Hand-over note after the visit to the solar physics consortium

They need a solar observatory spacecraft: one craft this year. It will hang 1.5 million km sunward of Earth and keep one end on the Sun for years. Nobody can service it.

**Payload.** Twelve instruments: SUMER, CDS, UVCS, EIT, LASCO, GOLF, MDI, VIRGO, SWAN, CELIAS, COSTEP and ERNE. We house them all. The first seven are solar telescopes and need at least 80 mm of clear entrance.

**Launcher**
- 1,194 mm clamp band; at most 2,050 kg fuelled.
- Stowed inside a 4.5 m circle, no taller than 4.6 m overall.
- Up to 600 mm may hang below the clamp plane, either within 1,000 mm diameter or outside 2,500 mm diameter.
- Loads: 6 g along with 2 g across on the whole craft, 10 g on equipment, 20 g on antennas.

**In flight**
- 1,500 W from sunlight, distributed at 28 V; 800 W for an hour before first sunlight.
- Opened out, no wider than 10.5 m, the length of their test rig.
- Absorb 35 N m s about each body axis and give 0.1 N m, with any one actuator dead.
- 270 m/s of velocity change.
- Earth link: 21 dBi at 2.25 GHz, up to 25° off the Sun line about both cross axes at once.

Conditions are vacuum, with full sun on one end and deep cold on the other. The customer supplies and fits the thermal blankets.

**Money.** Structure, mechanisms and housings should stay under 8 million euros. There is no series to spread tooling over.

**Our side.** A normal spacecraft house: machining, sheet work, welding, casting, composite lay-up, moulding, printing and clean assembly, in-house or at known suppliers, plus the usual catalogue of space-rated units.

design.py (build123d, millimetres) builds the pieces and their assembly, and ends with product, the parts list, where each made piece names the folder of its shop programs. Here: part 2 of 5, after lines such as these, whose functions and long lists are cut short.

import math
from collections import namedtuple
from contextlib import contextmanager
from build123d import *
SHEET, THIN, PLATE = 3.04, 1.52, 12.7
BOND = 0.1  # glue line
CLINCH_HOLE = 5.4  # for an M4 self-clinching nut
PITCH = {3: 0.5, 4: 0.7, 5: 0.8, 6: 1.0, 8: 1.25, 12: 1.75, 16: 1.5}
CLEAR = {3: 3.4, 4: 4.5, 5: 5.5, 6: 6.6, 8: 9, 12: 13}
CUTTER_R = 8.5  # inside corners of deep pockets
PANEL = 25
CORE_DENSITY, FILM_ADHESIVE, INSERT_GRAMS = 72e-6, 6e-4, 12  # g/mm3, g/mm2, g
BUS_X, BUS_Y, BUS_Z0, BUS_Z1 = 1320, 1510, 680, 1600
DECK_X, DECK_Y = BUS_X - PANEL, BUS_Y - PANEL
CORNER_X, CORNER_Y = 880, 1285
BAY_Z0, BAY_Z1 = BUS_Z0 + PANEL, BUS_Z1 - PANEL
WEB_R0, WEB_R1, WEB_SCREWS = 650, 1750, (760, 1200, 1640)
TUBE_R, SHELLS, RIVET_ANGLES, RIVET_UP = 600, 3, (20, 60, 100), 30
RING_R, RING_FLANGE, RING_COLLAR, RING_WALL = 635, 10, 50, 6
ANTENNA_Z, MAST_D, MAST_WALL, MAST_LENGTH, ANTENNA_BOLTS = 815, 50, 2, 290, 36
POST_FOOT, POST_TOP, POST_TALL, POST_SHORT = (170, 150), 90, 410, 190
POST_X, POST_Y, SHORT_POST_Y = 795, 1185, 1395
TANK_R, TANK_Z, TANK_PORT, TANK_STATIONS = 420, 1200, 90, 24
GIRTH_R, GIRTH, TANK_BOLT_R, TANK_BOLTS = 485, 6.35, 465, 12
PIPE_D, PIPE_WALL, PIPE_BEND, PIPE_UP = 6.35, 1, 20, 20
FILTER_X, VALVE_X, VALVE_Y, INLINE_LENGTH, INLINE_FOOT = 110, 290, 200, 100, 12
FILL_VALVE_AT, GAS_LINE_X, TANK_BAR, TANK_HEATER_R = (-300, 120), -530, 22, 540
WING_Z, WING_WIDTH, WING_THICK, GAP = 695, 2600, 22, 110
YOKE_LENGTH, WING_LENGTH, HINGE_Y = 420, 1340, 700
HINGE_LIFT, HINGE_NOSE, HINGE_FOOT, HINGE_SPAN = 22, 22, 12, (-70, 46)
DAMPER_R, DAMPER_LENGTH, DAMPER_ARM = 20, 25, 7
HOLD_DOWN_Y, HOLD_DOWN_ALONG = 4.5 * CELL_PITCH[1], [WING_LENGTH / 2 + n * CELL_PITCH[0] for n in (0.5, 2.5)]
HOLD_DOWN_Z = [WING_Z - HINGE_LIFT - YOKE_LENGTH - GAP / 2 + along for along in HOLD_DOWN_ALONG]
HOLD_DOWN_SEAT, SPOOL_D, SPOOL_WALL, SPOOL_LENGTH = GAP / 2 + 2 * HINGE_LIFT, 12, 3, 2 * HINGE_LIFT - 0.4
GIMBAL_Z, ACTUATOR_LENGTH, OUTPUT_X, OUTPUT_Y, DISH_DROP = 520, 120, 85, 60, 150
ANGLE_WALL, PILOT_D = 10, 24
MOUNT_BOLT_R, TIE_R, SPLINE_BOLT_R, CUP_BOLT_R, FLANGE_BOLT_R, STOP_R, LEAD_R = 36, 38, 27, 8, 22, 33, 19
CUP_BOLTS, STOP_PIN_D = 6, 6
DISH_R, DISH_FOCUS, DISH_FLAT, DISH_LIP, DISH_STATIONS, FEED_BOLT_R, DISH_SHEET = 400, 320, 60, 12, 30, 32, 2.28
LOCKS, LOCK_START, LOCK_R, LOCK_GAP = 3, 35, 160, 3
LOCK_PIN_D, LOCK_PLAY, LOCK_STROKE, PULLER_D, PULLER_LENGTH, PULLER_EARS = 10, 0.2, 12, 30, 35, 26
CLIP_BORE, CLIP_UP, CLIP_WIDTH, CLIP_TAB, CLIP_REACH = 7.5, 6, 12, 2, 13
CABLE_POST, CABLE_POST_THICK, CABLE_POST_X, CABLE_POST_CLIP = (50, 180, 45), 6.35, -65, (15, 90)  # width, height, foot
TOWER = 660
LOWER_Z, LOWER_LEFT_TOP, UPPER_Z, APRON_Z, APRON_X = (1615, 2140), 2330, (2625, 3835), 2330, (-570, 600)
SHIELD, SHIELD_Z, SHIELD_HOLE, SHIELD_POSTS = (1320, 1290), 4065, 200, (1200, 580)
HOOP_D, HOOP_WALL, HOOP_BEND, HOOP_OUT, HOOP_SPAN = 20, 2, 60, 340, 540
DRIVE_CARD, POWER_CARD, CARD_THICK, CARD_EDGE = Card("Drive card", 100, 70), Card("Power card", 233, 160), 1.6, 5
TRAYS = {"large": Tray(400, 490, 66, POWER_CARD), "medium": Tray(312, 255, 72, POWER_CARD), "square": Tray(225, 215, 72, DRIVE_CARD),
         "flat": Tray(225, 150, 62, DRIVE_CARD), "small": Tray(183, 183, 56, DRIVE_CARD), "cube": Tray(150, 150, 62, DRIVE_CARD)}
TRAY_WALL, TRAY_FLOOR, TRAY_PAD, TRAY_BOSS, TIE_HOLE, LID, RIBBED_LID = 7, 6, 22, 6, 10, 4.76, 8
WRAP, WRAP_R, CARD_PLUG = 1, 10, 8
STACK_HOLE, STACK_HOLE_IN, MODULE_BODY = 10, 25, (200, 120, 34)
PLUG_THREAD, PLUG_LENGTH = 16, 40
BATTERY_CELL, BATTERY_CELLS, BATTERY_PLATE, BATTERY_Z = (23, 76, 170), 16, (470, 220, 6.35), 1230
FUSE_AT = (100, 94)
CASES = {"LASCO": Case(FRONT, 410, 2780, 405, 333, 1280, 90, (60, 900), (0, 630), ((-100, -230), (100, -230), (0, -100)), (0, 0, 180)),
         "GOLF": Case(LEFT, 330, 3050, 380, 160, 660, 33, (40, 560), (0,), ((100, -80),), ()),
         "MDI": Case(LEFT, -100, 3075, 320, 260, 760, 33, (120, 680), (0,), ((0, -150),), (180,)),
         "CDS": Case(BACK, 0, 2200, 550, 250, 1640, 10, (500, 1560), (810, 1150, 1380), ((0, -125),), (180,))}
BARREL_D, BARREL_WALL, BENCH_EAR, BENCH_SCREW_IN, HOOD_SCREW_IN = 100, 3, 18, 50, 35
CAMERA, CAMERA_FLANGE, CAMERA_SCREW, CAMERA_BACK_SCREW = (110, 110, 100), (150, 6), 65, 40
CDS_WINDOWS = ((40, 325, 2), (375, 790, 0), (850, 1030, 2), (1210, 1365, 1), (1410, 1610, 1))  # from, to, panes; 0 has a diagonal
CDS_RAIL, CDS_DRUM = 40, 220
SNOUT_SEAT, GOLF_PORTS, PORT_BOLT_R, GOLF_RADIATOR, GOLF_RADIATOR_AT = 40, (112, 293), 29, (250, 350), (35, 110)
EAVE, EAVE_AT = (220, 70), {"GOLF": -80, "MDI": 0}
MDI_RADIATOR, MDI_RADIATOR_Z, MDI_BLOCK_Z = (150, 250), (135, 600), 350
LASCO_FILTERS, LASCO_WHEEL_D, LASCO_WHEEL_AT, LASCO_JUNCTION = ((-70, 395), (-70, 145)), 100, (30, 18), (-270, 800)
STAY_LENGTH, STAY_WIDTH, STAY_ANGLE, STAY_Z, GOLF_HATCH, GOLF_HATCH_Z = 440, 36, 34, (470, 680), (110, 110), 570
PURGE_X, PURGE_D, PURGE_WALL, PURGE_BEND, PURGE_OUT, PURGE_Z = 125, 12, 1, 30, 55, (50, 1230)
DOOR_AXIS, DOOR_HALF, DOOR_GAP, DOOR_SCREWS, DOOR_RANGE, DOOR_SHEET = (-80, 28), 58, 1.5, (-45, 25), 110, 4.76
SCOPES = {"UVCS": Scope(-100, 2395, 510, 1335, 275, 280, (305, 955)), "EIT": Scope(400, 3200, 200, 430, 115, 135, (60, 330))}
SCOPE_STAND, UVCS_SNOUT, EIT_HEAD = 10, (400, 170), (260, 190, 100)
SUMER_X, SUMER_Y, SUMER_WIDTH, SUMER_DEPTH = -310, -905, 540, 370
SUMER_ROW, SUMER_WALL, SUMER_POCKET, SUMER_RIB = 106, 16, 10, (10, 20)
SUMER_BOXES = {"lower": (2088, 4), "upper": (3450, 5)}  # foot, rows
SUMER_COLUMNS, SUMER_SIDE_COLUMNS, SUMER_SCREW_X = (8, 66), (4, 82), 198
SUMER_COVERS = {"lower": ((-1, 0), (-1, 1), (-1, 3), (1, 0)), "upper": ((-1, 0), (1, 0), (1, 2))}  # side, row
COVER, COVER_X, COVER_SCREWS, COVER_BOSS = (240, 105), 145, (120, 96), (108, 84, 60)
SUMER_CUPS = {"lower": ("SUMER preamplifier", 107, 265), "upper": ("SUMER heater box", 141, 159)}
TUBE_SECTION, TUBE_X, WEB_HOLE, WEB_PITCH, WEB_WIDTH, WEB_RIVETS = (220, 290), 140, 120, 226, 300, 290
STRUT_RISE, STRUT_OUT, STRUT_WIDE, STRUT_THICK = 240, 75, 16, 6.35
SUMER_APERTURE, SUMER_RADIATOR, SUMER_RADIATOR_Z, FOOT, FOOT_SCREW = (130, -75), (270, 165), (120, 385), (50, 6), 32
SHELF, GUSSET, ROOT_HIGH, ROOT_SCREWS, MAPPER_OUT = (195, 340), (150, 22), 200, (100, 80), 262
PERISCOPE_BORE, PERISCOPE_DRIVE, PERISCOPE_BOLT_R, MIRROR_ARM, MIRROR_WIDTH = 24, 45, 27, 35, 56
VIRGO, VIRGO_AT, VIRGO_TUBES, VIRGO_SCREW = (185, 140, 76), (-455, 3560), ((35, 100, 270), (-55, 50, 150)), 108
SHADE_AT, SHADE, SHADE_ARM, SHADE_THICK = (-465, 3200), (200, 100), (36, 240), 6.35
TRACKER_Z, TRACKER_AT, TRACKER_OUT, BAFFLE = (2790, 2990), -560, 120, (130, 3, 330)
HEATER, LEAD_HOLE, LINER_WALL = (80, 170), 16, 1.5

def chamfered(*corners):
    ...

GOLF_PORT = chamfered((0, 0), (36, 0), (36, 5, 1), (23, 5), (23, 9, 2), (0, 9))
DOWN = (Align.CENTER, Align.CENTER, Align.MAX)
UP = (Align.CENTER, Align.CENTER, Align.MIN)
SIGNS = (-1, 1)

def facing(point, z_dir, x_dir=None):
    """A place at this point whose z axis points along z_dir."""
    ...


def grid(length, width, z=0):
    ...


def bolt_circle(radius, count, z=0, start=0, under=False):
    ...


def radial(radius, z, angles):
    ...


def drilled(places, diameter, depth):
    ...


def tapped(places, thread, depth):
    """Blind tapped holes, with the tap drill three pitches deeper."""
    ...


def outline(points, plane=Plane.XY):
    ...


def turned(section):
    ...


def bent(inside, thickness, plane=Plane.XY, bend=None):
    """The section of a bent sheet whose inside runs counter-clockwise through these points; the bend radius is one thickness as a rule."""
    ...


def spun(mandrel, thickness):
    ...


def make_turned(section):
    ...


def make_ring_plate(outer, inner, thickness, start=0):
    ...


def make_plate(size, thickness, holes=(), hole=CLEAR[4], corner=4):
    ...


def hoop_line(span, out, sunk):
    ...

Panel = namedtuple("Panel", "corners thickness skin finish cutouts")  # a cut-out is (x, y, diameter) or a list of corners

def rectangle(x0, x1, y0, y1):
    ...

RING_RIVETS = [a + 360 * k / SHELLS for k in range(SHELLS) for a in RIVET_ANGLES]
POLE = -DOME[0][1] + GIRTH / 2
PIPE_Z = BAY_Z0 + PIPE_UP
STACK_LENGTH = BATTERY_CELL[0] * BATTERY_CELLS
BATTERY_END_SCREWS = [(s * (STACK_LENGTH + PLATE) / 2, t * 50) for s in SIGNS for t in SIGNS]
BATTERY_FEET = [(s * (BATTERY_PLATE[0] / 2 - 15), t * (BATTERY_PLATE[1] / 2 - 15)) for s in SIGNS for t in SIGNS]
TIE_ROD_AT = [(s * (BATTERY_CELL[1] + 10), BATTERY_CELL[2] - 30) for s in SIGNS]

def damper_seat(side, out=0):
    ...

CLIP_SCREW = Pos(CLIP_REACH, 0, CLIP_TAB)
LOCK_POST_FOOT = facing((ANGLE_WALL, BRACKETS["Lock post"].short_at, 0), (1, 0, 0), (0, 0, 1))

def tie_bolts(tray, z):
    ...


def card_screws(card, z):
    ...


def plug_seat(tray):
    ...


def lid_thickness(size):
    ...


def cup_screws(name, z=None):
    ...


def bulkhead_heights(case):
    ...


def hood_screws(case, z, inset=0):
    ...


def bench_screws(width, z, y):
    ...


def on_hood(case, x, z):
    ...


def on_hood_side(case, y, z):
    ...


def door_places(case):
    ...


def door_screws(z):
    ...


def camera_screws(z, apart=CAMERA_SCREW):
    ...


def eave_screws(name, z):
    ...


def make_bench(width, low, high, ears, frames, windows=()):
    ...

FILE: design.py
def make_bulkhead(name, top=False):
    case = CASES[name]
    with BuildPart() as bulkhead:
        with BuildSketch() as face:
            Rectangle(case.width - 2 * SHEET, case.depth - SHEET, align=(Align.CENTER, Align.MAX))
            fillet(face.vertices().group_by(Axis.Y)[0], SHEET + 1)
            with Locations(*case.barrels):
                Circle(BARREL_D / 2 + BOND, mode=Mode.SUBTRACT)
        extrude(amount=PLATE)
        tapped(hood_screws(case, PLATE / 2, SHEET), 4, 9)
        tapped(bench_screws(case.width, PLATE / 2, 0), 5, 14)
        if not top:
            drilled([Pos(x, y, 0) * p for x, y in case.barrels for p in camera_screws(0)], 5, PLATE)
        for door in door_places(case) if top else ():
            drilled([door * p for p in door_screws(0)], CLEAR[4], PLATE)
        if top and name in EAVE_AT:
            drilled(eave_screws(name, PLATE), 4, PLATE)
    return bulkhead.part


def golf_ports():
    return [on_hood_side(CASES["GOLF"], -CASES["GOLF"].depth / 2, z) for z in GOLF_PORTS]


def hood_cups(name):
    case = CASES[name]
    return {"LASCO": [*(("LASCO filter drive", on_hood(case, *at)) for at in LASCO_FILTERS), ("LASCO junction box", on_hood_side(case, *LASCO_JUNCTION))],
            "MDI": [("MDI lifting block", on_hood(case, 0, MDI_BLOCK_Z))]}.get(name, [])


GOLF_RADIATOR_POSTS = [(0, s * 70) for s in SIGNS]
GOLF_HATCHES = [on_hood_side(CASES["GOLF"], -CASES["GOLF"].depth / 2, GOLF_HATCH_Z), *(on_hood(CASES["GOLF"], x, GOLF_HATCH_Z - 20) for x in (-90, 70))]
HATCH_SCREWS = grid(GOLF_HATCH[0] - 12, GOLF_HATCH[1] - 12)
STAYS = [facing((-CASES["LASCO"].width / 2, CASES["LASCO"].stand + PLATE - FOOT_SCREW, z), (-1, 0, 0), (0, -1, 0)) for z in STAY_Z]
STAY_END = Rot(0, 0, STAY_ANGLE) * Pos(STAY_LENGTH, 0, 0)


def make_stay():
    with BuildPart() as stay:
        with BuildSketch():
            SlotCenterPoint((STAY_LENGTH / 2, 0), (0, 0), STAY_WIDTH)
        extrude(amount=PLATE)
        drilled([Pos(0, 0, PLATE)], 6, PLATE)
        drilled([Pos(STAY_LENGTH, 0, PLATE)], CLEAR[6], PLATE)
    return stay.part


def hood_nuts(name):
    """Where a screw holds something on the hood's sheet."""
    places = [place * p for cup, place in hood_cups(name) for p in cup_screws(cup, 0)]
    return places + [on_hood(CASES[name], *GOLF_RADIATOR_AT) * Pos(*p) for p in GOLF_RADIATOR_POSTS if name == "GOLF"]


def make_hood(name):
    case = CASES[name]
    x, y = case.width / 2 - SHEET, SHEET - case.depth
    with BuildPart() as hood:
        extrude(bent([(-x, 0), (-x, y), (x, y), (x, 0)], SHEET), amount=case.length)
        drilled([p for z in bulkhead_heights(case) for p in hood_screws(case, z + PLATE / 2)], CLEAR[4], SHEET)
        if hood_nuts(name):
            drilled(hood_nuts(name), CLINCH_HOLE, SHEET)
        if name == "GOLF":
            drilled([port * p for port in golf_ports() for p in bolt_circle(PORT_BOLT_R, 6)], 3, SHEET)
            drilled([hatch * p for hatch in GOLF_HATCHES for p in HATCH_SCREWS], 3, SHEET)
        if name == "LASCO":
            drilled([on_hood(case, PURGE_X, z) for z in PURGE_Z], PURGE_D + 2 * BOND, SHEET)
            drilled([stay * STAY_END for stay in STAYS], CLEAR[6], SHEET)
        if name == "CDS":
            for plane, width in ((Plane.XZ.offset(case.depth), case.width), (Plane.YZ.offset(-case.width / 2).shift_origin((-case.width / 2, -case.depth / 2, 0)), case.depth)):
                with BuildSketch(plane):
                    for z0, z1, panes in CDS_WINDOWS:
                        with Locations((0, (z0 + z1) / 2)):
                            Rectangle(width - 2 * CDS_RAIL, z1 - z0)
                            if panes != 1:
                                Rectangle(CDS_RAIL * 0.75, 2 * (z1 - z0) if panes == 0 else z1 - z0, -math.degrees(math.atan2(width - 2 * CDS_RAIL, z1 - z0)) * (panes == 0), mode=Mode.SUBTRACT)
                extrude(amount=-SHEET if width == case.width else case.width, mode=Mode.SUBTRACT)
    return hood.part


def barrel_length(name):
    case = CASES[name]
    return case.length - case.frames[0] + SNOUT_SEAT * (name == "GOLF")


def make_golf_port():
    with BuildPart() as port:
        turned(GOLF_PORT)
        drilled(bolt_circle(PORT_BOLT_R, 6, 5), CLEAR[3], 5)
    return port.part


def make_golf_radiator():
    return make_plate(GOLF_RADIATOR, SHEET, GOLF_RADIATOR_POSTS, corner=110)


def make_spoked_radiator():
    with BuildPart() as wheel:
        with BuildSketch():
            Circle(LASCO_WHEEL_D / 2)
            Circle(LASCO_WHEEL_D / 2 - 6, mode=Mode.SUBTRACT)
            Circle(14)
            with PolarLocations(LASCO_WHEEL_D / 4, 8):
                Rectangle(LASCO_WHEEL_D / 2 - 6, 5)
            Circle(CLEAR[4] / 2, mode=Mode.SUBTRACT)
        extrude(amount=SHEET)
    return wheel.part


DOOR_LUG = DOOR_HALF + 2
LUG_SCREWS = [facing((DOOR_LUG + DOOR_SHEET, DOOR_AXIS[0] + s * 7, DOOR_AXIS[1]), (1, 0, 0)) for s in SIGNS]


def make_door():
    y, z = DOOR_AXIS
    with BuildPart() as door:
        extrude(bent([(-DOOR_HALF, DOOR_GAP + DOOR_SHEET), (DOOR_LUG, DOOR_GAP + DOOR_SHEET), (DOOR_LUG, z + 14)], DOOR_SHEET, Plane.XZ, 7.5), amount=100, both=True)
        extrude(outline([(y + 25, 0), (DOOR_HALF, 0), (DOOR_HALF, 14), (y + 14, z + 14), (y - 14, z + 14), (y - 14, z - 14), (y + 25, z - 14)], Plane.YZ), amount=100, both=True, mode=Mode.INTERSECT)
        drilled(LUG_SCREWS, CLEAR[3], DOOR_SHEET)
    return door.part


# ================================================================ instruments in a tube

def make_scope_bench(name):
    scope = SCOPES[name]
    low, high = scope.frames
    return make_bench(2 * scope.frame, low - 30, high + PLATE + 30, (low, high + PLATE), scope.frames, [(low + 60, high - 50)])


def make_scope_frame(name):
    scope = SCOPES[name]
    with BuildPart() as frame:
        with BuildSketch():
            Rectangle(2 * scope.frame - BENCH_SCREW_IN, scope.axis, align=(Align.CENTER, Align.MAX))
            with Locations((0, -scope.axis)):
                Circle(scope.frame)
                Circle(scope.diameter / 2 + BOND, mode=Mode.SUBTRACT)
        extrude(amount=PLATE)
        tapped(bench_screws(2 * scope.frame, PLATE / 2, 0), 5, 14)
    return frame.part


def scope_wall(name):
    return SHEET if name == "UVCS" else BARREL_WALL


def make_scope_disc(name):
    with BuildPart() as disc:
        with BuildSketch():
            Circle(SCOPES[name].diameter / 2 - scope_wall(name) - BOND)
            Circle(BARREL_D / 2 + BOND, mode=Mode.SUBTRACT)
        extrude(amount=PLATE)
        drilled(camera_screws(0), 5, PLATE)
    return disc.part


def make_uvcs_collar():
    return make_ring_plate(SCOPES["UVCS"].diameter - 2 * SHEET - 2 * BOND, UVCS_SNOUT[0] + 2 * BOND, PLATE)


EIT_HEAD_LINE = [(EIT_HEAD[2] / 2, 0), (EIT_HEAD[0] / 2 - 40, 0), (EIT_HEAD[0] / 2 - 33, 3), (EIT_HEAD[0] / 2 - 3, 43), (EIT_HEAD[0] / 2, 52), (EIT_HEAD[0] / 2, EIT_HEAD[1])]


def make_eit_head():
    with BuildPart() as head:
        spun(EIT_HEAD_LINE, THIN)
    return head.part


# ================================================================ SUMER: about its own upright middle line

SUMER_SIDE = SUMER_DEPTH - 2 * SUMER_WALL
TUBE_Z0 = SUMER_BOXES["lower"][0] + SUMER_BOXES["lower"][1] * SUMER_ROW
TUBE_LENGTH = SUMER_BOXES["upper"][0] - TUBE_Z0
SUMER_BACK = -TOWER - SUMER_Y
END_SCREWS = [Pos(s * SUMER_SCREW_X, t * (SUMER_DEPTH - SUMER_WALL) / 2, 0) for s in SIGNS for t in SIGNS] + [Pos(s * (SUMER_WIDTH - SUMER_WALL) / 2, 0, 0) for s in SIGNS]
RADIATOR_POSTS = [(s * SUMER_SIDE_COLUMNS[1], 0) for s in SIGNS]


def cover_places(box):
    return [Pos(side * COVER_X, (row + 0.5) * SUMER_ROW, 0) for side, row in SUMER_COVERS[box]]


def make_sumer_wall(box, side=False):
    """A ribbed wall, lying with its outside at z = 0 and its foot on the x axis."""
    rows, (columns, pitch) = SUMER_BOXES[box][1], SUMER_SIDE_COLUMNS if side else SUMER_COLUMNS
    with BuildPart() as wall:
        Box(SUMER_SIDE if side else SUMER_WIDTH, rows * SUMER_ROW, SUMER_WALL, align=(Align.CENTER, Align.MIN, Align.MAX))
        with BuildSketch():
            with Locations((0, rows * SUMER_ROW / 2)):
                with GridLocations(pitch, SUMER_ROW, columns, rows):
                    RectangleRounded(pitch - SUMER_RIB[0], SUMER_ROW - SUMER_RIB[1], 7)
        extrude(amount=-SUMER_POCKET, mode=Mode.SUBTRACT)
        tapped([facing((x, y, -SUMER_WALL / 2), (0, way, 0)) for x in ((0,) if side else (-SUMER_SCREW_X, SUMER_SCREW_X)) for y, way in ((0, -1), (rows * SUMER_ROW, 1))], 4, 10)
        if not side:
            name, x, y = SUMER_CUPS[box]
            tapped([cover * p for cover in cover_places(box) for p in grid(*COVER_SCREWS)], 3, 8)
            tapped([Pos(x, y, 0) * p for p in cup_screws(name, 0)], 4, 8)
        elif box == "upper":
            tapped([Pos(x, z, 0) for x, _ in RADIATOR_POSTS for z in SUMER_RADIATOR_Z], 4, 10)
    return wall.part


def make_sumer_plate(kind):
    """The base, the roof with its aperture, or a flange that takes the tubes and reaches back to the feet."""
    with BuildPart() as plate:
        with BuildSketch():
            Rectangle(SUMER_WIDTH, SUMER_DEPTH)
            if kind == "flange":
                with Locations(*((s * (SUMER_WIDTH / 2 - 30), SUMER_DEPTH / 2) for s in SIGNS)):
                    Rectangle(60, 2 * (SUMER_BACK - SUMER_DEPTH / 2 - 10))
                with GridLocations(2 * TUBE_X, 0, 2, 1):
                    SlotOverall(TUBE_SECTION[1] + 2 * BOND, TUBE_SECTION[0] + 2 * BOND, 90, mode=Mode.SUBTRACT)
            if kind == "base":
                with Locations((-TUBE_X, 0)):
                    Circle(LEAD_HOLE / 2, mode=Mode.SUBTRACT)
            if kind == "roof":
                with Locations(SUMER_APERTURE):
                    Circle(BARREL_D / 2, mode=Mode.SUBTRACT)
        extrude(amount=PLATE)
        drilled([Pos(0, 0, PLATE) * p for p in END_SCREWS], CLEAR[4], PLATE)
        if kind == "flange":
            tapped([facing((s * SUMER_WIDTH / 2, SUMER_BACK - FOOT_SCREW, PLATE / 2), (s, 0, 0)) for s in SIGNS], 6, 16)
        if kind == "base":
            drilled([Pos(-TUBE_X, 0, 0) * p for p in camera_screws(0, CAMERA_BACK_SCREW)], CLEAR[5], PLATE)
        if kind == "roof":
            drilled([Pos(*SUMER_APERTURE, 0) * p for p in door_screws(0)], CLEAR[4], PLATE)
    return plate.part


WEB_RIVET_Z = [TUBE_LENGTH / 2 + (k - 1.5) * WEB_RIVETS for k in range(4)]


def make_sumer_tube():
    with BuildPart() as tube:
        with BuildSketch():
            SlotOverall(TUBE_SECTION[1], TUBE_SECTION[0], 90)
            SlotOverall(TUBE_SECTION[1] - 2 * SHEET, TUBE_SECTION[0] - 2 * SHEET, 90, mode=Mode.SUBTRACT)
            Rectangle(TUBE_SECTION[0], 0.2, align=(Align.MIN, Align.CENTER), mode=Mode.SUBTRACT)
        extrude(amount=TUBE_LENGTH)
        drilled([facing((0, s * TUBE_SECTION[1] / 2, z), (0, s, 0)) for s in SIGNS for z in WEB_RIVET_Z], 4.1, SHEET + 1)
    return tube.part


def make_sumer_web():
    with BuildPart() as web:
        with BuildSketch():
            Rectangle(WEB_WIDTH, TUBE_LENGTH - 2 * PLATE - 1)
            with GridLocations(0, WEB_PITCH, 1, 4):
                Circle(WEB_HOLE / 2, mode=Mode.SUBTRACT)
            with GridLocations(2 * TUBE_X, WEB_RIVETS, 2, 4):
                Circle(2.05, mode=Mode.SUBTRACT)
        extrude(amount=SHEET)
    return web.part


def make_sumer_strut():
    """x runs out from the tube, y up from the flange."""
    toe = STRUT_WIDE * STRUT_RISE / STRUT_OUT / 2
    with BuildPart() as strut:
        extrude(outline([(STRUT_OUT - STRUT_WIDE, 0), (STRUT_OUT, 0), (STRUT_WIDE / 3, STRUT_RISE), (0, STRUT_RISE), (0, STRUT_RISE - toe - 15)]), amount=STRUT_THICK / 2, both=True)
    return strut.part


def make_sumer_cover():
    pitch, outer, inner = COVER_BOSS
    with BuildPart() as cover:
        with BuildSketch():
            RectangleRounded(*COVER, 3)
        extrude(amount=3)
        with BuildSketch(Plane.XY.offset(3)):
            with GridLocations(pitch, 0, 2, 1):
                Circle(outer / 2)
                Circle(inner / 2, mode=Mode.SUBTRACT)
        extrude(amount=5)
        drilled(grid(*COVER_SCREWS, 3), CLEAR[3], 3)
    return cover.part


def make_angle_foot():
    leg, wall = FOOT
    with BuildPart() as foot:
        with BuildSketch():
            Rectangle(leg, wall, align=Align.MIN)
            Rectangle(wall, leg, align=Align.MIN)
        extrude(amount=leg / 2, both=True)
        drilled([facing((FOOT_SCREW, 0, 0), (0, -1, 0)), facing((0, FOOT_SCREW, 0), (-1, 0, 0))], CLEAR[6], wall)
    return foot.part


# ================================================================ sky mappers and small instruments

SHELF_SCREWS = [facing((s * SHELF[0] / 2, -PLATE / 2, z), (s, 0, 0)) for s in SIGNS for z in (35, GUSSET[0] - 20)]
MAPPER_SEAT = Pos(0, -MAPPER_OUT, SHEET)


def make_mapper_shelf():
    x = SHELF[0] / 2 - SHEET
    with BuildPart() as shelf:
        extrude(bent([(-x, GUSSET[0]), (-x, SHEET), (x, SHEET), (x, GUSSET[0])], SHEET, Plane.XZ), amount=SHELF[1])
        extrude(outline([(0, 0), (0, GUSSET[0]), (-2 * PLATE, GUSSET[0]), (-SHELF[1], GUSSET[1]), (-SHELF[1], 0)], Plane.YZ), amount=SHELF[0], both=True, mode=Mode.INTERSECT)
        drilled(SHELF_SCREWS, CLEAR[4], SHEET)
        drilled([MAPPER_SEAT * p for p in cup_screws("Sky mapper body", 0)], CLINCH_HOLE, SHEET)
        drilled([MAPPER_SEAT], 30, SHEET)
    return shelf.part


ROOT_BOLTS = [facing((s * ROOT_SCREWS[0] / 2, -PLATE, ROOT_HIGH - 20 - k * ROOT_SCREWS[1]), (0, -1, 0)) for s in SIGNS for k in (0, 1)]


def make_mapper_root():
    with BuildPart() as root:
        with BuildSketch(Plane.XZ):
            with Locations((0, (ROOT_HIGH + SHEET) / 2)):
                RectangleRounded(SHELF[0] - 2 * SHEET, ROOT_HIGH - SHEET, SHEET + 1)
        extrude(amount=PLATE)
        tapped([p * Pos(0, 0, -SHEET) for p in SHELF_SCREWS], 4, 9)
        drilled(ROOT_BOLTS, CLEAR[6], PLATE)
    return root.part


MIRROR_OUT = facing((MIRROR_ARM, 0, MIRROR_ARM), (1, 0, 0), (0, 0, 1))
MIRROR_SET_SCREWS = [facing((x, -MIRROR_WIDTH / 2, z), (0, -1, 0)) for x, z in ((0, 5), (MIRROR_ARM - 5, MIRROR_ARM))]  # on the shaft that carries it, and on the next drive's spigot


def make_mirror_block():
    """Light comes in at the side, meets the mirror on the slope and leaves downward."""
    back = MIRROR_ARM - 8
    with BuildPart() as block:
        extrude(outline([(-back, 0), (MIRROR_ARM, 0), (MIRROR_ARM, MIRROR_ARM + back), (back, MIRROR_ARM + back), (-back, MIRROR_ARM - back)], Plane.XZ), amount=MIRROR_WIDTH / 2, both=True)
        drilled([Rot(180, 0, 0), MIRROR_OUT], PERISCOPE_BORE, 2 * MIRROR_ARM)
        drilled(MIRROR_SET_SCREWS, 4, MIRROR_WIDTH / 2)
    return block.part


VIRGO_BOLTS = [facing((s * VIRGO_SCREW, -10, VIRGO[2] / 2), (0, -1, 0)) for s in SIGNS]


def make_virgo_body():
    width, depth, height = VIRGO
    with BuildPart() as body:
        with BuildSketch() as plan:
            Rectangle(width, depth, align=(Align.CENTER, Align.MAX))
            Rectangle(2 * VIRGO_SCREW + 20, 10, align=(Align.CENTER, Align.MAX))
            fillet([v for v in plan.vertices() if abs(v.X) < VIRGO_SCREW], CUTTER_R)
        extrude(amount=height)
        for x, diameter, _ in VIRGO_TUBES:
            drilled([Pos(x, -depth / 2 - 5, height)], diameter + 2 * BOND, height - 16)
            drilled([Pos(x, -depth / 2 - 5, 16)], 10, 16)
        drilled(VIRGO_BOLTS, CLEAR[5], 10)
    return body.part


SHADE_BOLTS = [facing((0, -SHADE_THICK, z), (0, -1, 0)) for z in (35, 60)]


def make_shade():
    width, reach = SHADE_ARM
    with BuildPart() as shade:
        extrude(bent([(-reach, SHADE_THICK), (-SHADE_THICK, SHADE_THICK), (-SHADE_THICK, 72)], SHADE_THICK, Plane.YZ, 10), amount=width / 2, both=True)
        with Locations((0, SHADE[1] / 2 - reach, 0)):
            Box(*SHADE, SHADE_THICK, align=UP)
        drilled(SHADE_BOLTS, CLEAR[5], SHADE_THICK)
    return shade.part


# ================================================================ bought parts, by their outside sizes

HEADS = {"ISO4762": {3: (5.5, 3), 4: (7, 4), 5: (8.5, 5), 6: (10, 6), 8: (13, 8)}, "ISO7380": {3: (5.7, 1.65), 4: (7.6, 2.2), 5: (9.5, 2.75), 6: (10.5, 3.3)}}


def make_screw(standard, thread, length):
    diameter, height = HEADS[standard][thread]
    top = diameter / 2 if standard == "ISO4762" else diameter / 4
    return make_turned([(0, -length), (thread / 2, -length), (thread / 2, 0), (diameter / 2, 0), (diameter / 2, height / 4), (top, height), (0, height)])


def make_rod(diameter, low, high):
    return make_turned(rectangle(0, diameter / 2, low, high))


def make_rivet(diameter, grip):
    head, rise = 0.87 * diameter, 0.6 * diameter
    return make_turned([(0, rise), (head / 2, rise * 0.8), (head, 0), (diameter / 2, 0), (diameter / 2, -grip), (head, -grip), (head / 2, -grip - rise * 0.8), (0, -grip - rise)])


def make_nut():
    with BuildPart() as nut:
        with BuildSketch():
            RegularPolygon(5, 6, major_radius=False)
            Circle(3, mode=Mode.SUBTRACT)
        extrude(amount=5.2)
    return nut.part


def make_clip(groove, outside, thickness):
    with BuildPart() as clip:
        with BuildSketch():
            Circle(outside / 2)
            Circle(groove / 2, mode=Mode.SUBTRACT)
            Rectangle(outside, 0.85 * groove, align=(Align.MIN, Align.CENTER), mode=Mode.SUBTRACT)
        extrude(amount=thickness)
    return clip.part


def make_clinch_nut():
    return make_turned([(2, -0.9), (CLINCH_HOLE / 2, -0.9), (CLINCH_HOLE / 2, 0), (3.95, 0), (3.95, 2), (2, 2)])


def make_o_ring(bore, cord):
    with BuildPart() as ring:
        Torus((bore + cord) / 2, cord / 2)
    return ring.part


def make_service_valve(thread, stub):
    """A fill or purge valve with its cap on; the stub screws in."""
    return make_turned([(0, -stub), (thread / 2, -stub), (thread / 2, 0), (1.2 * thread, 0), (1.2 * thread, thread), (0.8 * thread, thread), (0.8 * thread, 4 * thread), (0, 4 * thread)])


def make_damper(output=False):
    """A rotary damper on the hinge line: its case's arm is screwed to the fork's foot, its shaft's arm to the tongue's."""
    end, seat = Plane.XZ.offset(-HINGE_SPAN[0]), damper_seat(1 if output else -1)
    tip = (seat.position.X, seat.position.Z)
    with BuildPart() as damper:
        with BuildSketch(end.offset(0 if output else DAMPER_ARM)):
            SlotCenterPoint((tip[0] / 2, tip[1] / 2), tip, HINGE_FOOT - 1)
            Circle(12)
        extrude(amount=DAMPER_ARM - BOND if output else DAMPER_ARM)
        with Locations(Location(end)):
            if output:
                Cylinder(4.98, DAMPER_ARM + 15, align=UP)
            else:
                with Locations((0, 0, DAMPER_ARM)):
                    Cylinder(DAMPER_R, DAMPER_LENGTH, align=UP)
                    Cylinder(5, 15.1, align=UP, mode=Mode.SUBTRACT)
                with Locations(tip):
                    Cylinder((HINGE_FOOT - 1) / 2, DAMPER_ARM, align=UP)
        drilled([seat * Pos(0, 0, 2 * DAMPER_ARM)], CLEAR[5], 2 * DAMPER_ARM)
    return damper.part


def make_module():
    """An electronic unit with the long card's screw holes and socket; its base lies on the tray's floor, which takes its heat."""
    with BuildPart() as module:
        Box(POWER_CARD.length, POWER_CARD.width, CARD_THICK, align=UP)
        with Locations((0, 0, -TRAY_BOSS)):
            Box(*MODULE_BODY, align=UP)
        with Locations((0, POWER_CARD.width / 2 - CARD_PLUG, CARD_THICK)):
            Box(42, 10, 6, align=UP)
        drilled(card_screws(POWER_CARD, CARD_THICK), 3.2, CARD_THICK)
    return module.part


def make_prism():
    with BuildPart() as prism:
        extrude(outline([(-20, 0), (20, 0), (20, 40)], Plane.XZ), amount=20, both=True)
    return prism.part


def make_plug():
    return make_turned([(0, -7), (PLUG_THREAD / 2, -7), (PLUG_THREAD / 2, 0), (12, 0), (12, 4), (10, 4), (10, 12), (12, 12), (12, 26), (9, 28), (7, PLUG_LENGTH), (0, PLUG_LENGTH)])


def make_thruster():
    return make_turned([(0, -12), (6, -12), (6, 0), (14, 0), (14, 30), (6, 32), (6, 40), (11, 42), (11, 58), (3, 62), (12, 84), (11, 84), (0, 62)])


def make_flanged_unit(section, ears):
    """A round unit on a flange with two bolt holes."""
    with BuildPart() as unit:
        turned(section)
        with BuildSketch():
            SlotCenterToCenter(2 * ears, 20)
        extrude(amount=6)
        drilled(ear_screws(ears), CLEAR[5], 6)
    return unit.part


def ear_screws(ears):
    return [Pos(s * ears, 0, 6) for s in SIGNS]


UNIT_EARS = {"Gyro": 90, "Fine Sun sensor": 70, "Coarse Sun sensor": 40, "Hold-down": 48, "Battery fuse": 26}
UNIT_SECTIONS = {"Gyro": [(0, 0), (75, 0), (75, 150), (60, 170), (0, 170)], "Fine Sun sensor": [(0, 0), (55, 0), (55, 110), (25, 120), (25, 170), (20, 170), (20, 125), (0, 125)],
                 "Coarse Sun sensor": [(0, 0), (28, 0), (28, 30), (12, 46), (0, 46)], "Battery fuse": [(0, 0), (14, 0), (14, 45), (0, 45)],
                 "Hold-down": [(0, 0), (36, 0), (14, HOLD_DOWN_SEAT + 5), (11, HOLD_DOWN_SEAT + 5), (SPOOL_D / 2 + 1, HOLD_DOWN_SEAT), (0, HOLD_DOWN_SEAT)]}
INLINE_SCREWS = [Pos(-20, s * 32, -PIPE_UP) * Rot(180, 0, 0) for s in SIGNS]


def make_inline_unit(outlets):
    """A filter or latch valve that lies along x, on its foot."""
    with BuildPart() as unit:
        Cylinder(17, INLINE_LENGTH - 40, rotation=(0, 90, 0))
        Cylinder(PIPE_D / 2 + 1, INLINE_LENGTH, rotation=(0, 90, 0))
        with Locations((-20, 0, -PIPE_UP)):
            Box(20, 84, INLINE_FOOT, align=UP)
        if outlets:
            with Locations((40, 0, 0)):
                Box(22, 20, 20)
        drilled(INLINE_SCREWS, 5, INLINE_FOOT)
    return unit.part


def make_cell_stack():
    thick, wide, high = BATTERY_CELL
    with BuildPart() as stack:
        Box(STACK_LENGTH, wide, high, align=UP)
        with Locations((0, 0, high)):
            with GridLocations(thick, wide / 2, BATTERY_CELLS, 2):
                Box(8, 8, 12, align=UP)
    return stack.part


def make_camera():
    with BuildPart() as camera:
        Box(*CAMERA, align=DOWN)
        Box(CAMERA_FLANGE[0], CAMERA[1], CAMERA_FLANGE[1], align=DOWN)
        Cylinder(BARREL_D / 2 - BARREL_WALL - 1, 20, align=UP)
        drilled(camera_screws(-CAMERA_FLANGE[1]), CLEAR[5], CAMERA_FLANGE[1])
        drilled(camera_screws(-CAMERA[2], CAMERA_BACK_SCREW), 5, 10)
    return camera.part


def make_door_drive():
    y, z = DOOR_AXIS
    with BuildPart() as case:
        with Locations((-10, y, z)):
            Cylinder(21, 120, rotation=(0, 90, 0))
        with Locations((-10, y, 0)):
            Box(90, 24, 14, align=UP)
        drilled([facing((50, y, z), (1, 0, 0))], 10, 10)
        drilled(door_screws(0), 4, 10)
    return case.part


def make_door_output():
    with BuildPart() as output:
        with Locations(facing((DOOR_LUG, *DOOR_AXIS), (1, 0, 0))):
            Cylinder(12, 9.9, align=DOWN)
            Cylinder(4.98, 19.9, align=DOWN)
        drilled([p * Pos(0, 0, -DOOR_SHEET) for p in LUG_SCREWS], 3, 8)
    return output.part


def make_periscope_drive():
    with BuildPart() as case:
        turned([(9, -10), (11.98, -10), (11.98, 0), (35, 0), (35, 40), (12, 40), (12, 28), (9, 28)])
        drilled(bolt_circle(PERISCOPE_BOLT_R, 2, 0, 0, True), 4, 10)
    return case.part


def make_periscope_output():
    return make_turned([(9, 28.1), (11.98, 28.1), (11.98, 40.1), (20, 40.1), (20, PERISCOPE_DRIVE), (11.98, PERISCOPE_DRIVE), (11.98, PERISCOPE_DRIVE + 10), (9, PERISCOPE_DRIVE + 10)])


TRACKER_SCREWS = grid(110, 150, 8)


def make_star_tracker():
    """On its foot, looking along -x."""
    with BuildPart() as tracker:
        Box(140, 180, 8, align=UP)
        Box(140, 120, TRACKER_OUT + 55, align=UP)
        with Locations(facing((-70, 0, TRACKER_OUT), (-1, 0, 0))):
            Cylinder(45, 100, align=UP)
        with Locations(facing((-170, 0, TRACKER_OUT), (-1, 0, 0))):
            Cylinder(BAFFLE[0] / 2 - BAFFLE[1] - BOND, 25, align=UP)
        drilled(TRACKER_SCREWS, CLEAR[5], 8)
    return tracker.part


def make_circular_spline():
    with BuildPart() as spline:
        turned(rectangle(22.1, 29.98, 58, 66))
        drilled(bolt_circle(SPLINE_BOLT_R, 4, 66, 45), CLEAR[3], 8)
    return spline.part


GENERATOR_SCREW = radial(9.004, 70.5, [0])[0]


def make_wave_generator():
    with BuildPart() as generator:
        turned([(3.01, 59), (21.4, 59), (21.4, 67), (8, 67), (8, 74), (3.01, 74)])
        drilled([GENERATOR_SCREW], 3, 7)
    return generator.part


def make_flexspline():
    with BuildPart() as cup:
        turned([(21.5, 58.5), (22, 58.5), (22, 85), (14.2, 85), (14.2, 88), (3, 88), (3, 84), (21.5, 84)])
        drilled(bolt_circle(CUP_BOLT_R, CUP_BOLTS, 88), CLEAR[4], 4)
    return cup.part


FEED_LENGTH = GIMBAL_Z - DISH_DROP - DISH_SHEET


def make_feed():
    with BuildPart() as feed:
        turned([(0, 0), (42, 0), (42, 12), (20, 12), (20, FEED_LENGTH - 90), (38, FEED_LENGTH - 45), (38, FEED_LENGTH - 15), (70, FEED_LENGTH - 4), (70, FEED_LENGTH), (0, FEED_LENGTH)])
        drilled(bolt_circle(FEED_BOLT_R, 4, 12, 45), 5, 12)
    return feed.part


PISTON_D, PISTON_Z = 16, (8, 14)

def make_pin_puller():
    """Its spigot lies in the lock post's bore; the pin's piston stops at each end of its chamber."""
    spigot = PILOT_D / 2 - 0.02
    case = make_flanged_unit(chamfered((0, -ANGLE_WALL), (spigot, -ANGLE_WALL, 0.5), (spigot, 0), (PULLER_D / 2, 0), (PULLER_D / 2, PULLER_LENGTH, 2), (0, PULLER_LENGTH)), PULLER_EARS)
    with BuildPart() as puller:
        add(case)
        drilled([Pos(0, 0, PISTON_Z[0])], LOCK_PIN_D - LOCK_PLAY + 0.05, PISTON_Z[0] + ANGLE_WALL)
        drilled([Pos(0, 0, PISTON_Z[1] + LOCK_STROKE)], PISTON_D + 0.1, PISTON_Z[1] - PISTON_Z[0] + LOCK_STROKE)
    return puller.part


def make_puller_pin():
    radius, tip = (LOCK_PIN_D - LOCK_PLAY) / 2, -ANGLE_WALL - LOCK_STROKE
    return make_turned(chamfered((0, tip), (radius, tip, 1), (radius, PISTON_Z[0]), (PISTON_D / 2, PISTON_Z[0]), (PISTON_D / 2, PISTON_Z[1]), (0, PISTON_Z[1])))


def make_cable_clip():
    """A P-clip; its bundle runs along y."""
    with BuildPart() as clip:
        with BuildSketch(Plane.XZ):
            Rectangle(CLIP_REACH + CLIP_WIDTH / 2, CLIP_TAB, align=Align.MIN)
            with Locations((0, CLIP_UP)):
                Circle(CLIP_UP)
                Circle(CLIP_BORE / 2, mode=Mode.SUBTRACT)
        extrude(amount=CLIP_WIDTH / 2, both=True)
        drilled([CLIP_SCREW], CLEAR[4], CLIP_TAB)
    return clip.part


def make_slab(length, width, thickness):
    with BuildPart() as slab:
        Box(length, width, thickness, align=UP)
    return slab.part


ANTENNA_TIP = [(0, -15), (22.9, -15), (22.9, 0), (30, 0), (30, 25), (18, 36), (0, 36)]
CDS_DRUM_LENGTH = CASES["CDS"].length - 2 * PLATE - CASES["CDS"].frames[-1]
CDS_RADIATOR = (CASES["CDS"].width - CDS_RAIL, CDS_WINDOWS[2][1] - CDS_WINDOWS[2][0] + 30)
EAVE_HOLES = [(s * 80, 25) for s in SIGNS]
PURGE_LINE = hoop_line(PURGE_Z[1] - PURGE_Z[0], PURGE_OUT, SHEET)
HOOP_LINE = hoop_line(HOOP_SPAN, HOOP_OUT, PANEL)


# ================================================================ where each copy goes, and in what order

PLACES, PANEL_PLACES, SCREWS = {}, {}, []
BODIES, JOINS, JOINTS, STOPS, SPRINGS, COUPLES, DRIVES = {"bus": []}, [], [], [], [], [], []
ORDER, PLUGS, FRAMES = [], {}, {}
bench_steps, on_body = [ORDER], ["bus"]


def point(place, *spot):
    return [round(v, 3) + 0.0 for v in (place * Pos(*spot or (0, 0, 0))).position]


def heading(place, *way):
    return [round(a - b, 6) + 0.0 for a, b in zip((place * Pos(*way)).position, place.position)]


def copy_at(name, place, body=None):
    PLACES.setdefault(name, []).append(place)
    BODIES.setdefault(body or on_body[-1], []).append(copy := f"{name}-{len(PLACES[name])}")
    return copy


def put(name, *places, way=(0, 0, 1), join=None, to=(), travel=150):
    """Adds copies of a piece; each comes from its own direction way, and is joined to the copies in to."""
    steps, copies = {}, [copy_at(name, place) for place in places]
    for copy, place in zip(copies, places):
        steps.setdefault(tuple(heading(place, *way)), []).append(copy)
        JOINS.extend([copy, other, join] for other in ([to] if isinstance(to, str) else to))
    bench_steps[-1].extend({"put": some, "from": list(direction), "travel": travel} for direction, some in steps.items())
    return copies[0] if len(copies) == 1 else copies


def put_unit(fixed, moving, place, body, way=(0, 0, 1)):
    """The fixed and the moving part of a bought unit, in one step."""
    pair = [copy_at(fixed, place), copy_at(moving, place, body)]
    bench_steps[-1].append({"put": pair, "from": heading(place, *way), "travel": 150})
    return pair


def screw(thread, length, frame, places, kind="Cap screw", singly=False):
    """Every screw and nut goes on with locking compound."""
    SCREWS.extend((thread, length, frame * p) for p in places)
    for some in [[p] for p in places] if singly else [places]:
        put(f"{'Tie bolt' if length > 100 else kind} M{thread}x{length}", *(frame * p for p in some), travel=length + 2)


def button(thread, length, frame, places):
    screw(thread, length, frame, places, "Button screw")


def clinch(sheet, frame, places):
    put("Clinch nut M4", *(frame * p * Pos(0, 0, -SHEET) * Rot(180, 0, 0) for p in places), join="press", to=sheet, travel=5)


@contextmanager
def aside(name, place, way=(0, 0, 1), travel=300):
    """What is built aside and then goes in as one."""
    bench_steps.append([])
    yield
    steps = bench_steps.pop()
    GROUPS.append(name := f"{name} {sum(g.rpartition(' ')[0] == name for g in GROUPS) + 1}")
    bench_steps[-1] += [{"group": name, "steps": steps}, {"put": ["@" + name], "from": heading(place, *way), "travel": travel}]


GROUPS = []


@contextmanager
def moving(body):
    on_body.append(body)
    yield
    on_body.pop()


def hinge(name, on, place, axis, limits=None, **words):
    JOINTS.append({"name": name, "type": "hinge", "on": on, "moves": name, "at": point(place), "axis": heading(place, *axis), **({"range": limits} if limits else {}), **words})


def bearing(size, place, body, seat, shaft=None, way=(0, 0, 1)):
    outer, inner = put_unit(f"Bearing {size} outer", f"Bearing {size} inner", place, body, way)
    JOINS.extend([[outer, seat, "press"]] * bool(seat) + [[inner, shaft, "press"]] * bool(shaft))
    return inner


# ---- Panels

DECK = [(DECK_X, -CORNER_Y), (DECK_X, CORNER_Y), (CORNER_X, DECK_Y), (-CORNER_X, DECK_Y), (-DECK_X, CORNER_Y), (-DECK_X, -CORNER_Y), (-CORNER_X, -DECK_Y), (CORNER_X, -DECK_Y)]
CORNER_WIDTH = math.dist(DECK[1], DECK[2])
POSTS = [(a * POST_X, b * POST_Y, POST_TALL) for a in SIGNS for b in SIGNS] + [(0, b * SHORT_POST_Y, POST_SHORT) for b in SIGNS]
INSIDE = TOWER - PANEL
HOOPS = [Pos(40, 2035, 0) * Rot(0, 0, 90), Pos(340, 2305, 0)]
HOOP_HOLES = [(*point(h, s * HOOP_SPAN / 2, 0, 0)[:2], HOOP_D + 2 * BOND) for h in HOOPS for s in SIGNS]
RISER_PORTS, GIMBAL_PORT, WING_PORT = ((0, 900), (-540, 915)), (290, 0), (350, 760)
HARNESS_R, HARNESS_Z, COARSE_SENSORS = 980, 1490, ((250, 1380), (-250, -1380))
CELL_PORT = (10, 200, 8)
LOCK_POSTS = [p * facing((0, 0, 0), (0, -1, 0), (0, 0, -1)) for p in bolt_circle(LOCK_R + LOCK_GAP, LOCKS, BUS_Z0, LOCK_START)]
LOCK_PORTS, YAW_PORT = [point(post * LOCK_POST_FOOT)[:2] for post in LOCK_POSTS], (CABLE_POST_X - CABLE_POST_CLIP[0], 0)
SPOOLS = {"Yoke": [], "Inner wing panel": [(x, s * HOLD_DOWN_Y) for x in HOLD_DOWN_ALONG for s in SIGNS], "Outer wing panel": [(WING_LENGTH - x, s * HOLD_DOWN_Y) for x in HOLD_DOWN_ALONG for s in SIGNS]}
WING_HOLES = {name: [CELL_PORT, *((x, y, SPOOL_D + 2 * BOND) for x, y in spools)] for name, spools in SPOOLS.items()}
DIAMOND = [(SHIELD_HOLE * 0.7 * x, SHIELD_HOLE * 0.7 * y) for x, y in ((1, 0), (0, 1), (-1, 0), (0, -1))]
DARK, PALE, GOLD, WING_BACK = "#55565a paint", "#dcdcd4 paint", "#c6a45c paint", "#4a4b50 paint"
PANELS = {
    "Rear deck": Panel(DECK, PANEL, 1.21, DARK, [(*GIMBAL_PORT, 50), *((x, y, LEAD_HOLE) for x, y in (*COARSE_SENSORS, *LOCK_PORTS, YAW_PORT))]),
    "Top deck": Panel(DECK, PANEL, 1.21, DARK, [(0, 0, 2 * (TUBE_R - SHEET)), *((x, y, 80) for x, y, _ in POSTS), *((x, y, 80) for x, y in RISER_PORTS)]),
    "Propulsion floor": Panel(2 * (TUBE_R - SHEET - BOND), PANEL, 0.91, PALE, [(0, 0, 2 * TANK_R + 16), (GAS_LINE_X, -FILL_VALVE_AT[1], LEAD_HOLE)]),
    "Shear web": Panel(rectangle(WEB_R0, WEB_R1, BAY_Z0, BAY_Z1), PANEL, 1.21, PALE, [(HARNESS_R, HARNESS_Z, 150), (HARNESS_R, 800, 120)]),
    "Wing side panel": Panel(rectangle(-CORNER_Y, CORNER_Y, BUS_Z0, BUS_Z1), PANEL, 1.52, DARK, [(*WING_PORT, 40), *((s * HOLD_DOWN_Y, z, LEAD_HOLE) for s in SIGNS for z in HOLD_DOWN_Z)]),
    "End panel": Panel(rectangle(-CORNER_X, CORNER_X, BUS_Z0, BUS_Z1), PANEL, 1.52, DARK, [(0, ANTENNA_Z, LEAD_HOLE)]),
    "Corner panel": Panel(rectangle(-CORNER_WIDTH / 2, CORNER_WIDTH / 2, BUS_Z0, BUS_Z1), PANEL, 1.21, DARK, []),
    "Tower floor": Panel(rectangle(-INSIDE, INSIDE, -INSIDE, INSIDE), PANEL, 0.91, "#77787c paint", [(0, 0, 2 * (TUBE_R + BOND))]),
    "Tower roof": Panel(rectangle(-INSIDE, INSIDE, -INSIDE, INSIDE), PANEL, 0.91, PALE, []),
    "Sunshield": Panel(rectangle(-SHIELD[0] / 2, SHIELD[0] / 2, -SHIELD[1] / 2, SHIELD[1] / 2), PANEL, 0.46, GOLD, [DIAMOND]),
    "Lower front panel": Panel(rectangle(-TOWER, TOWER, *LOWER_Z), PANEL, 1.52, "#b9bec4 paint", []),
    "Lower back panel": Panel(rectangle(-TOWER, TOWER, *LOWER_Z), PANEL, 1.52, "#8a8b8e paint", []),
    "Lower left panel": Panel(rectangle(-INSIDE, INSIDE, LOWER_Z[0], LOWER_LEFT_TOP), PANEL, 1.52, "#b9bec4 paint", HOOP_HOLES),
    "Lower right panel": Panel(rectangle(-INSIDE, INSIDE, *LOWER_Z), PANEL, 1.52, "#8a8b8e paint", []),
    "Upper front panel": Panel([(APRON_X[0], APRON_Z), (APRON_X[1], APRON_Z), (TOWER, UPPER_Z[0]), (TOWER, UPPER_Z[1]), (-TOWER, UPPER_Z[1]), (-TOWER, UPPER_Z[0])], PANEL, 1.52, PALE,
                               [(-585, 2865 + k * 148, 20) for k in range(3)]),
    "Upper back panel": Panel(rectangle(-TOWER, TOWER, *UPPER_Z), PANEL, 1.52, GOLD, []),
    "Upper left panel": Panel(rectangle(-INSIDE, INSIDE, *UPPER_Z), PANEL, 1.52, PALE, []),
    "Upper right panel": Panel(rectangle(-INSIDE, INSIDE, *UPPER_Z), PANEL, 1.52, GOLD, []),
    "Yoke": Panel(rectangle(0, YOKE_LENGTH, -WING_WIDTH / 2, WING_WIDTH / 2), WING_THICK, 0.38, WING_BACK, WING_HOLES["Yoke"]),
    "Inner wing panel": Panel(rectangle(0, WING_LENGTH, -WING_WIDTH / 2, WING_WIDTH / 2), WING_THICK, 0.38, WING_BACK, WING_HOLES["Inner wing panel"]),
    "Outer wing panel": Panel(rectangle(0, WING_LENGTH, -WING_WIDTH / 2, WING_WIDTH / 2), WING_THICK, 0.38, WING_BACK, WING_HOLES["Outer wing panel"]),
}
CABLE_HOLES = (CELL_PORT[2], LEAD_HOLE, 40, 50, 80, 150)  # these have a grommet
Insert = namedtuple("Insert", "at way thread tapped depth")


def sides_of(corners):
    return zip(corners, [*corners[1:], corners[0]])


def on_panel(panel, x, y):
    if any(len(c) == 3 and math.dist((x, y), c[:2]) < c[2] / 2 for c in panel.cutouts):
        return False
    if not isinstance(panel.corners, list):
        return math.hypot(x, y) < panel.corners / 2
    return all((b[0] - a[0]) * (y - a[1]) > (b[1] - a[1]) * (x - a[0]) for a, b in sides_of(panel.corners))


def panel_inserts(name, known={}):
    """A panel has an insert wherever a screw meets it: tapped where the screw ends, plain where it passes."""
    if name not in known:
        panel, found = PANELS[name], {}
        for back in (place.inverse() for place in PANEL_PLACES[name]):
            for thread, length, place in SCREWS:
                head, tip = (back * place).position, (back * place * Pos(0, 0, -length)).position
                way, ends_inside = (tip - head) / length, -panel.thickness < tip.Z < -1
                if not on_panel(panel, tip.X, tip.Y):
                    continue
                if abs(way.Z) > 0.999 and min(head.Z, tip.Z) < -1 and max(head.Z, tip.Z) > 1 - panel.thickness:
                    insert = Insert(Vector(round(tip.X, 3), round(tip.Y, 3), -panel.skin), Vector(0, 0, -1), thread, ends_inside, panel.thickness - 2 * panel.skin)
                elif abs(way.Z) < 0.001 and ends_inside:
                    sunk = min(((b[0] - a[0]) * (tip.Y - a[1]) - (b[1] - a[1]) * (tip.X - a[0])) / math.dist(a, b) for a, b in sides_of(panel.corners))
                    insert = Insert(tip - way * sunk, way, thread, True, round(sunk) + 3)
                else:
                    continue
                found[tuple(round(v, 1) for v in insert.at)] = insert
        known[name] = list(found.values())
    return known[name]


def core_entry(name):
    panel = PANELS[name]
    area = lambda c: sum(a[0] * b[1] - b[0] * a[1] for a, b in sides_of(c)) / 2 if isinstance(c, list) else math.pi * (c[2] if isinstance(c, tuple) else c) ** 2 / 4
    face, inserts = area(panel.corners) - sum(map(area, panel.cutouts)), panel_inserts(name)
    return {"bought": f"aluminium honeycomb core 72 kg/m3 with potted inserts, cut for the {name.lower()}", "finish": panel.finish, "material": "aluminium honeycomb",
            "grams": round(face * (CORE_DENSITY * (panel.thickness - 2 * panel.skin) + FILM_ADHESIVE) + INSERT_GRAMS * len(inserts)),
            "threads": [thread_entry(i.thread, i.at, i.at + i.way * i.depth) for i in inserts if i.tapped]}


def thread_entry(diameter, start, end, male=False):
    return {"male": male, "d": diameter, "pitch": PITCH[diameter], "from": [round(v, 3) for v in start], "to": [round(v, 3) for v in end]}


@contextmanager
def sandwich(name, place, way=(0, 0, 1)):
    """A panel with its outer face at z = 0 of this place, and whatever is fitted to it before it goes in."""
    panel = PANELS[name]
    PANEL_PLACES.setdefault(name, []).append(place)
    skins = [f"{name} left skin", f"{name} right skin"] if "deck" in name else [f"{name} skin"]
    with aside(name.lower(), place, way):
        core = put(f"{name} core", place)
        for skin in skins:
            put(skin, place * Pos(0, 0, -panel.thickness), way=(0, 0, -1), join="glue", to=core)
            face = put(skin, place * Pos(0, 0, -panel.skin), join="glue", to=core)
        for x, y, diameter in (hole for hole in panel.cutouts if hole[2] in CABLE_HOLES):
            put(f"Grommet {diameter}", place * Pos(x, y, -panel.thickness), join="glue", to=core, travel=30)
        yield core, face


def plain_panel(name, place, way=(0, 0, 1)):
    with sandwich(name, place, way) as copies:
        return copies


def wall(side, distance, along=0, z=0):
    """On an upright face: x along it, y up, z out of it."""
    return Rot(0, 0, side) * Pos(along, -distance, z) * Rot(90, 0, 0)


def upright(side, along, z, out=0):
    """Beside the tower: x along its face, -y out from it, z up."""
    return Rot(0, 0, side) * Pos(along, -TOWER - out, z)


# ---- Electronics

MODULES = {"regulator": ("Converter",) * 3, **dict.fromkeys(("discharge regulators A", "discharge regulators B"), ("Charger", "Converter", "Converter")),
           **dict.fromkeys(("transponder A", "transponder B"), (None, None, "Transponder")), "power amplifier": (None, None, "Amplifier"),
           **dict.fromkeys(("data handling", "attitude computer"), (None, "Computer", None)),
           "tape recorder": (None, None, "Tape recorder"), "solid-state recorder": (None, None, "Memory")}


def fit_box(label, size, trays, place, colour="Black"):
    tray = TRAYS[size]
    with aside("box", place):
        for k in range(trays):
            level = place * Pos(0, 0, k * tray.depth)
            put(f"{colour} {size} tray", level)
            put(MODULES.get(label, [None] * trays)[k] or tray.card.name, level * Pos(0, 0, TRAY_FLOOR + TRAY_BOSS))
            screw(3, 8, level, card_screws(tray.card, TRAY_FLOOR + TRAY_BOSS + CARD_THICK))
            put("Connector", level * plug_seat(tray), travel=10)
            PLUGS[label, k] = level * plug_seat(tray) * Pos(0, 0, PLUG_LENGTH)
            FRAMES[label, k] = level, tray
        lid = put(f"{colour} {size} lid", place * Pos(0, 0, trays * tray.depth))
    height = trays * tray.depth + lid_thickness(size)
    screw(6, math.ceil((height + 10) / 10) * 10, place, tie_bolts(tray, height))
    return lid, place * Pos(0, 0, height)


def fit_cup(name, place, length=30):
    put(name, place)
    screw(4, length, place, cup_screws(name))


def fit_flanged(name, place, length=20):
    put(name, place)
    screw(5, length, place, ear_screws(UNIT_EARS[name]))
    FRAMES[name, len(PLACES[name])] = place


def fit_battery(place):
    with aside("battery", place):
        plate, top = put("Battery plate", place * Pos(0, 0, 6)), place * Pos(0, 0, 6 + BATTERY_PLATE[2])
        fit_flanged("Battery fuse", top * Pos(*FUSE_AT, 0), 12)
        put("Cell stack", *(top * Pos(0, s * (BATTERY_CELL[1] / 2 + 1), 0) for s in SIGNS), join="glue", to=plate)
        ends = [top * Rot(0, 0, a) * facing((STACK_LENGTH / 2, 0, 0), (1, 0, 0), (0, 1, 0)) for a in (0, 180)]
        put("Battery end", *ends)
        screw(6, 20, place, [Pos(x, y, 6) * Rot(180, 0, 0) for x, y in BATTERY_END_SCREWS])
        put("Battery tie rod", *(ends[0] * Pos(x, y, PLATE + 8) for x, y in TIE_ROD_AT))
        put("Nut M6", *(end * Pos(x, y, PLATE) for end in ends for x, y in TIE_ROD_AT))
    put("Spacer 6", *(place * Pos(x, y, 0) for x, y in BATTERY_FEET), way=(1, 0, 0), travel=30)
    screw(6, 25, place, [Pos(x, y, 6 + BATTERY_PLATE[2]) for x, y in BATTERY_FEET])
    FRAMES["battery", len(PLACES["Battery plate"])] = top


# ---- Service module

def fit_tube(shell, low, high, floors=()):
    """Three shells bonded and riveted into two rings; floors slide on before the upper ring."""
    rings = [Pos(0, 0, low), Pos(0, 0, high) * Rot(180, 0, 0)]
    lower = put("Tube ring", rings[0])
    shells = [put(shell, Pos(0, 0, low) * Rot(0, 0, 360 * k / SHELLS), join="glue", to=lower) for k in range(SHELLS)]
    for name, z in floors:
        core, _ = plain_panel(name, Pos(0, 0, z))
        JOINS.extend([core, s, "glue"] for s in shells)
    put("Tube ring", rings[1], way=(0, 0, -1), join="glue", to=shells)
    put("Tube rivet", *(ring * p for ring in rings for p in radial(TUBE_R + RING_WALL, RIVET_UP, RING_RIVETS)), travel=15)


def fit_propulsion():
    middle, flipped = Pos(0, 0, TANK_Z), Pos(0, 0, TANK_Z) * Rot(180, 0, 0)
    with aside("tank", middle, travel=1000):
        girth = put("Girth ring", middle * Pos(0, 0, -GIRTH / 2))
        for half in (middle, flipped):
            if half is flipped:
                put("Diaphragm", middle, join="glue", to=girth)
            with aside("dome", half, (0, 0, -1)):
                dome = put("Tank dome", half * Pos(0, 0, -GIRTH / 2), join="weld", to=girth)
                boss = put("Tank boss", half * Pos(0, 0, -POLE), way=(0, 0, -1), join="weld", to=dome)
                if half is middle:
                    pipe = put("Outlet pipe", Location(), way=(0, 0, -1), join="weld", to=boss)
        fuel_filter = put("Fuel filter", Pos(FILTER_X, 0, PIPE_Z), way=(1, 0, 0), join="weld", to=pipe)
        for side in SIGNS:
            branch = put("Branch pipe", Pos(FILTER_X + 40, 0, PIPE_Z) * Rot(90 - 90 * side, 0, 0), way=(0, 1, 0), join="weld", to=fuel_filter)
            put("Latch valve", Pos(VALVE_X, side * VALVE_Y, PIPE_Z), way=(1, 0, 0), join="weld", to=branch)
    screw(6, 20, middle, bolt_circle(TANK_BOLT_R, TANK_BOLTS, GIRTH / 2))
    screw(5, 35, Pos(0, 0, -PANEL), [Pos(x, y, PIPE_Z) * p for x, y in ((FILTER_X, 0), (VALVE_X, VALVE_Y), (VALVE_X, -VALVE_Y)) for p in INLINE_SCREWS])
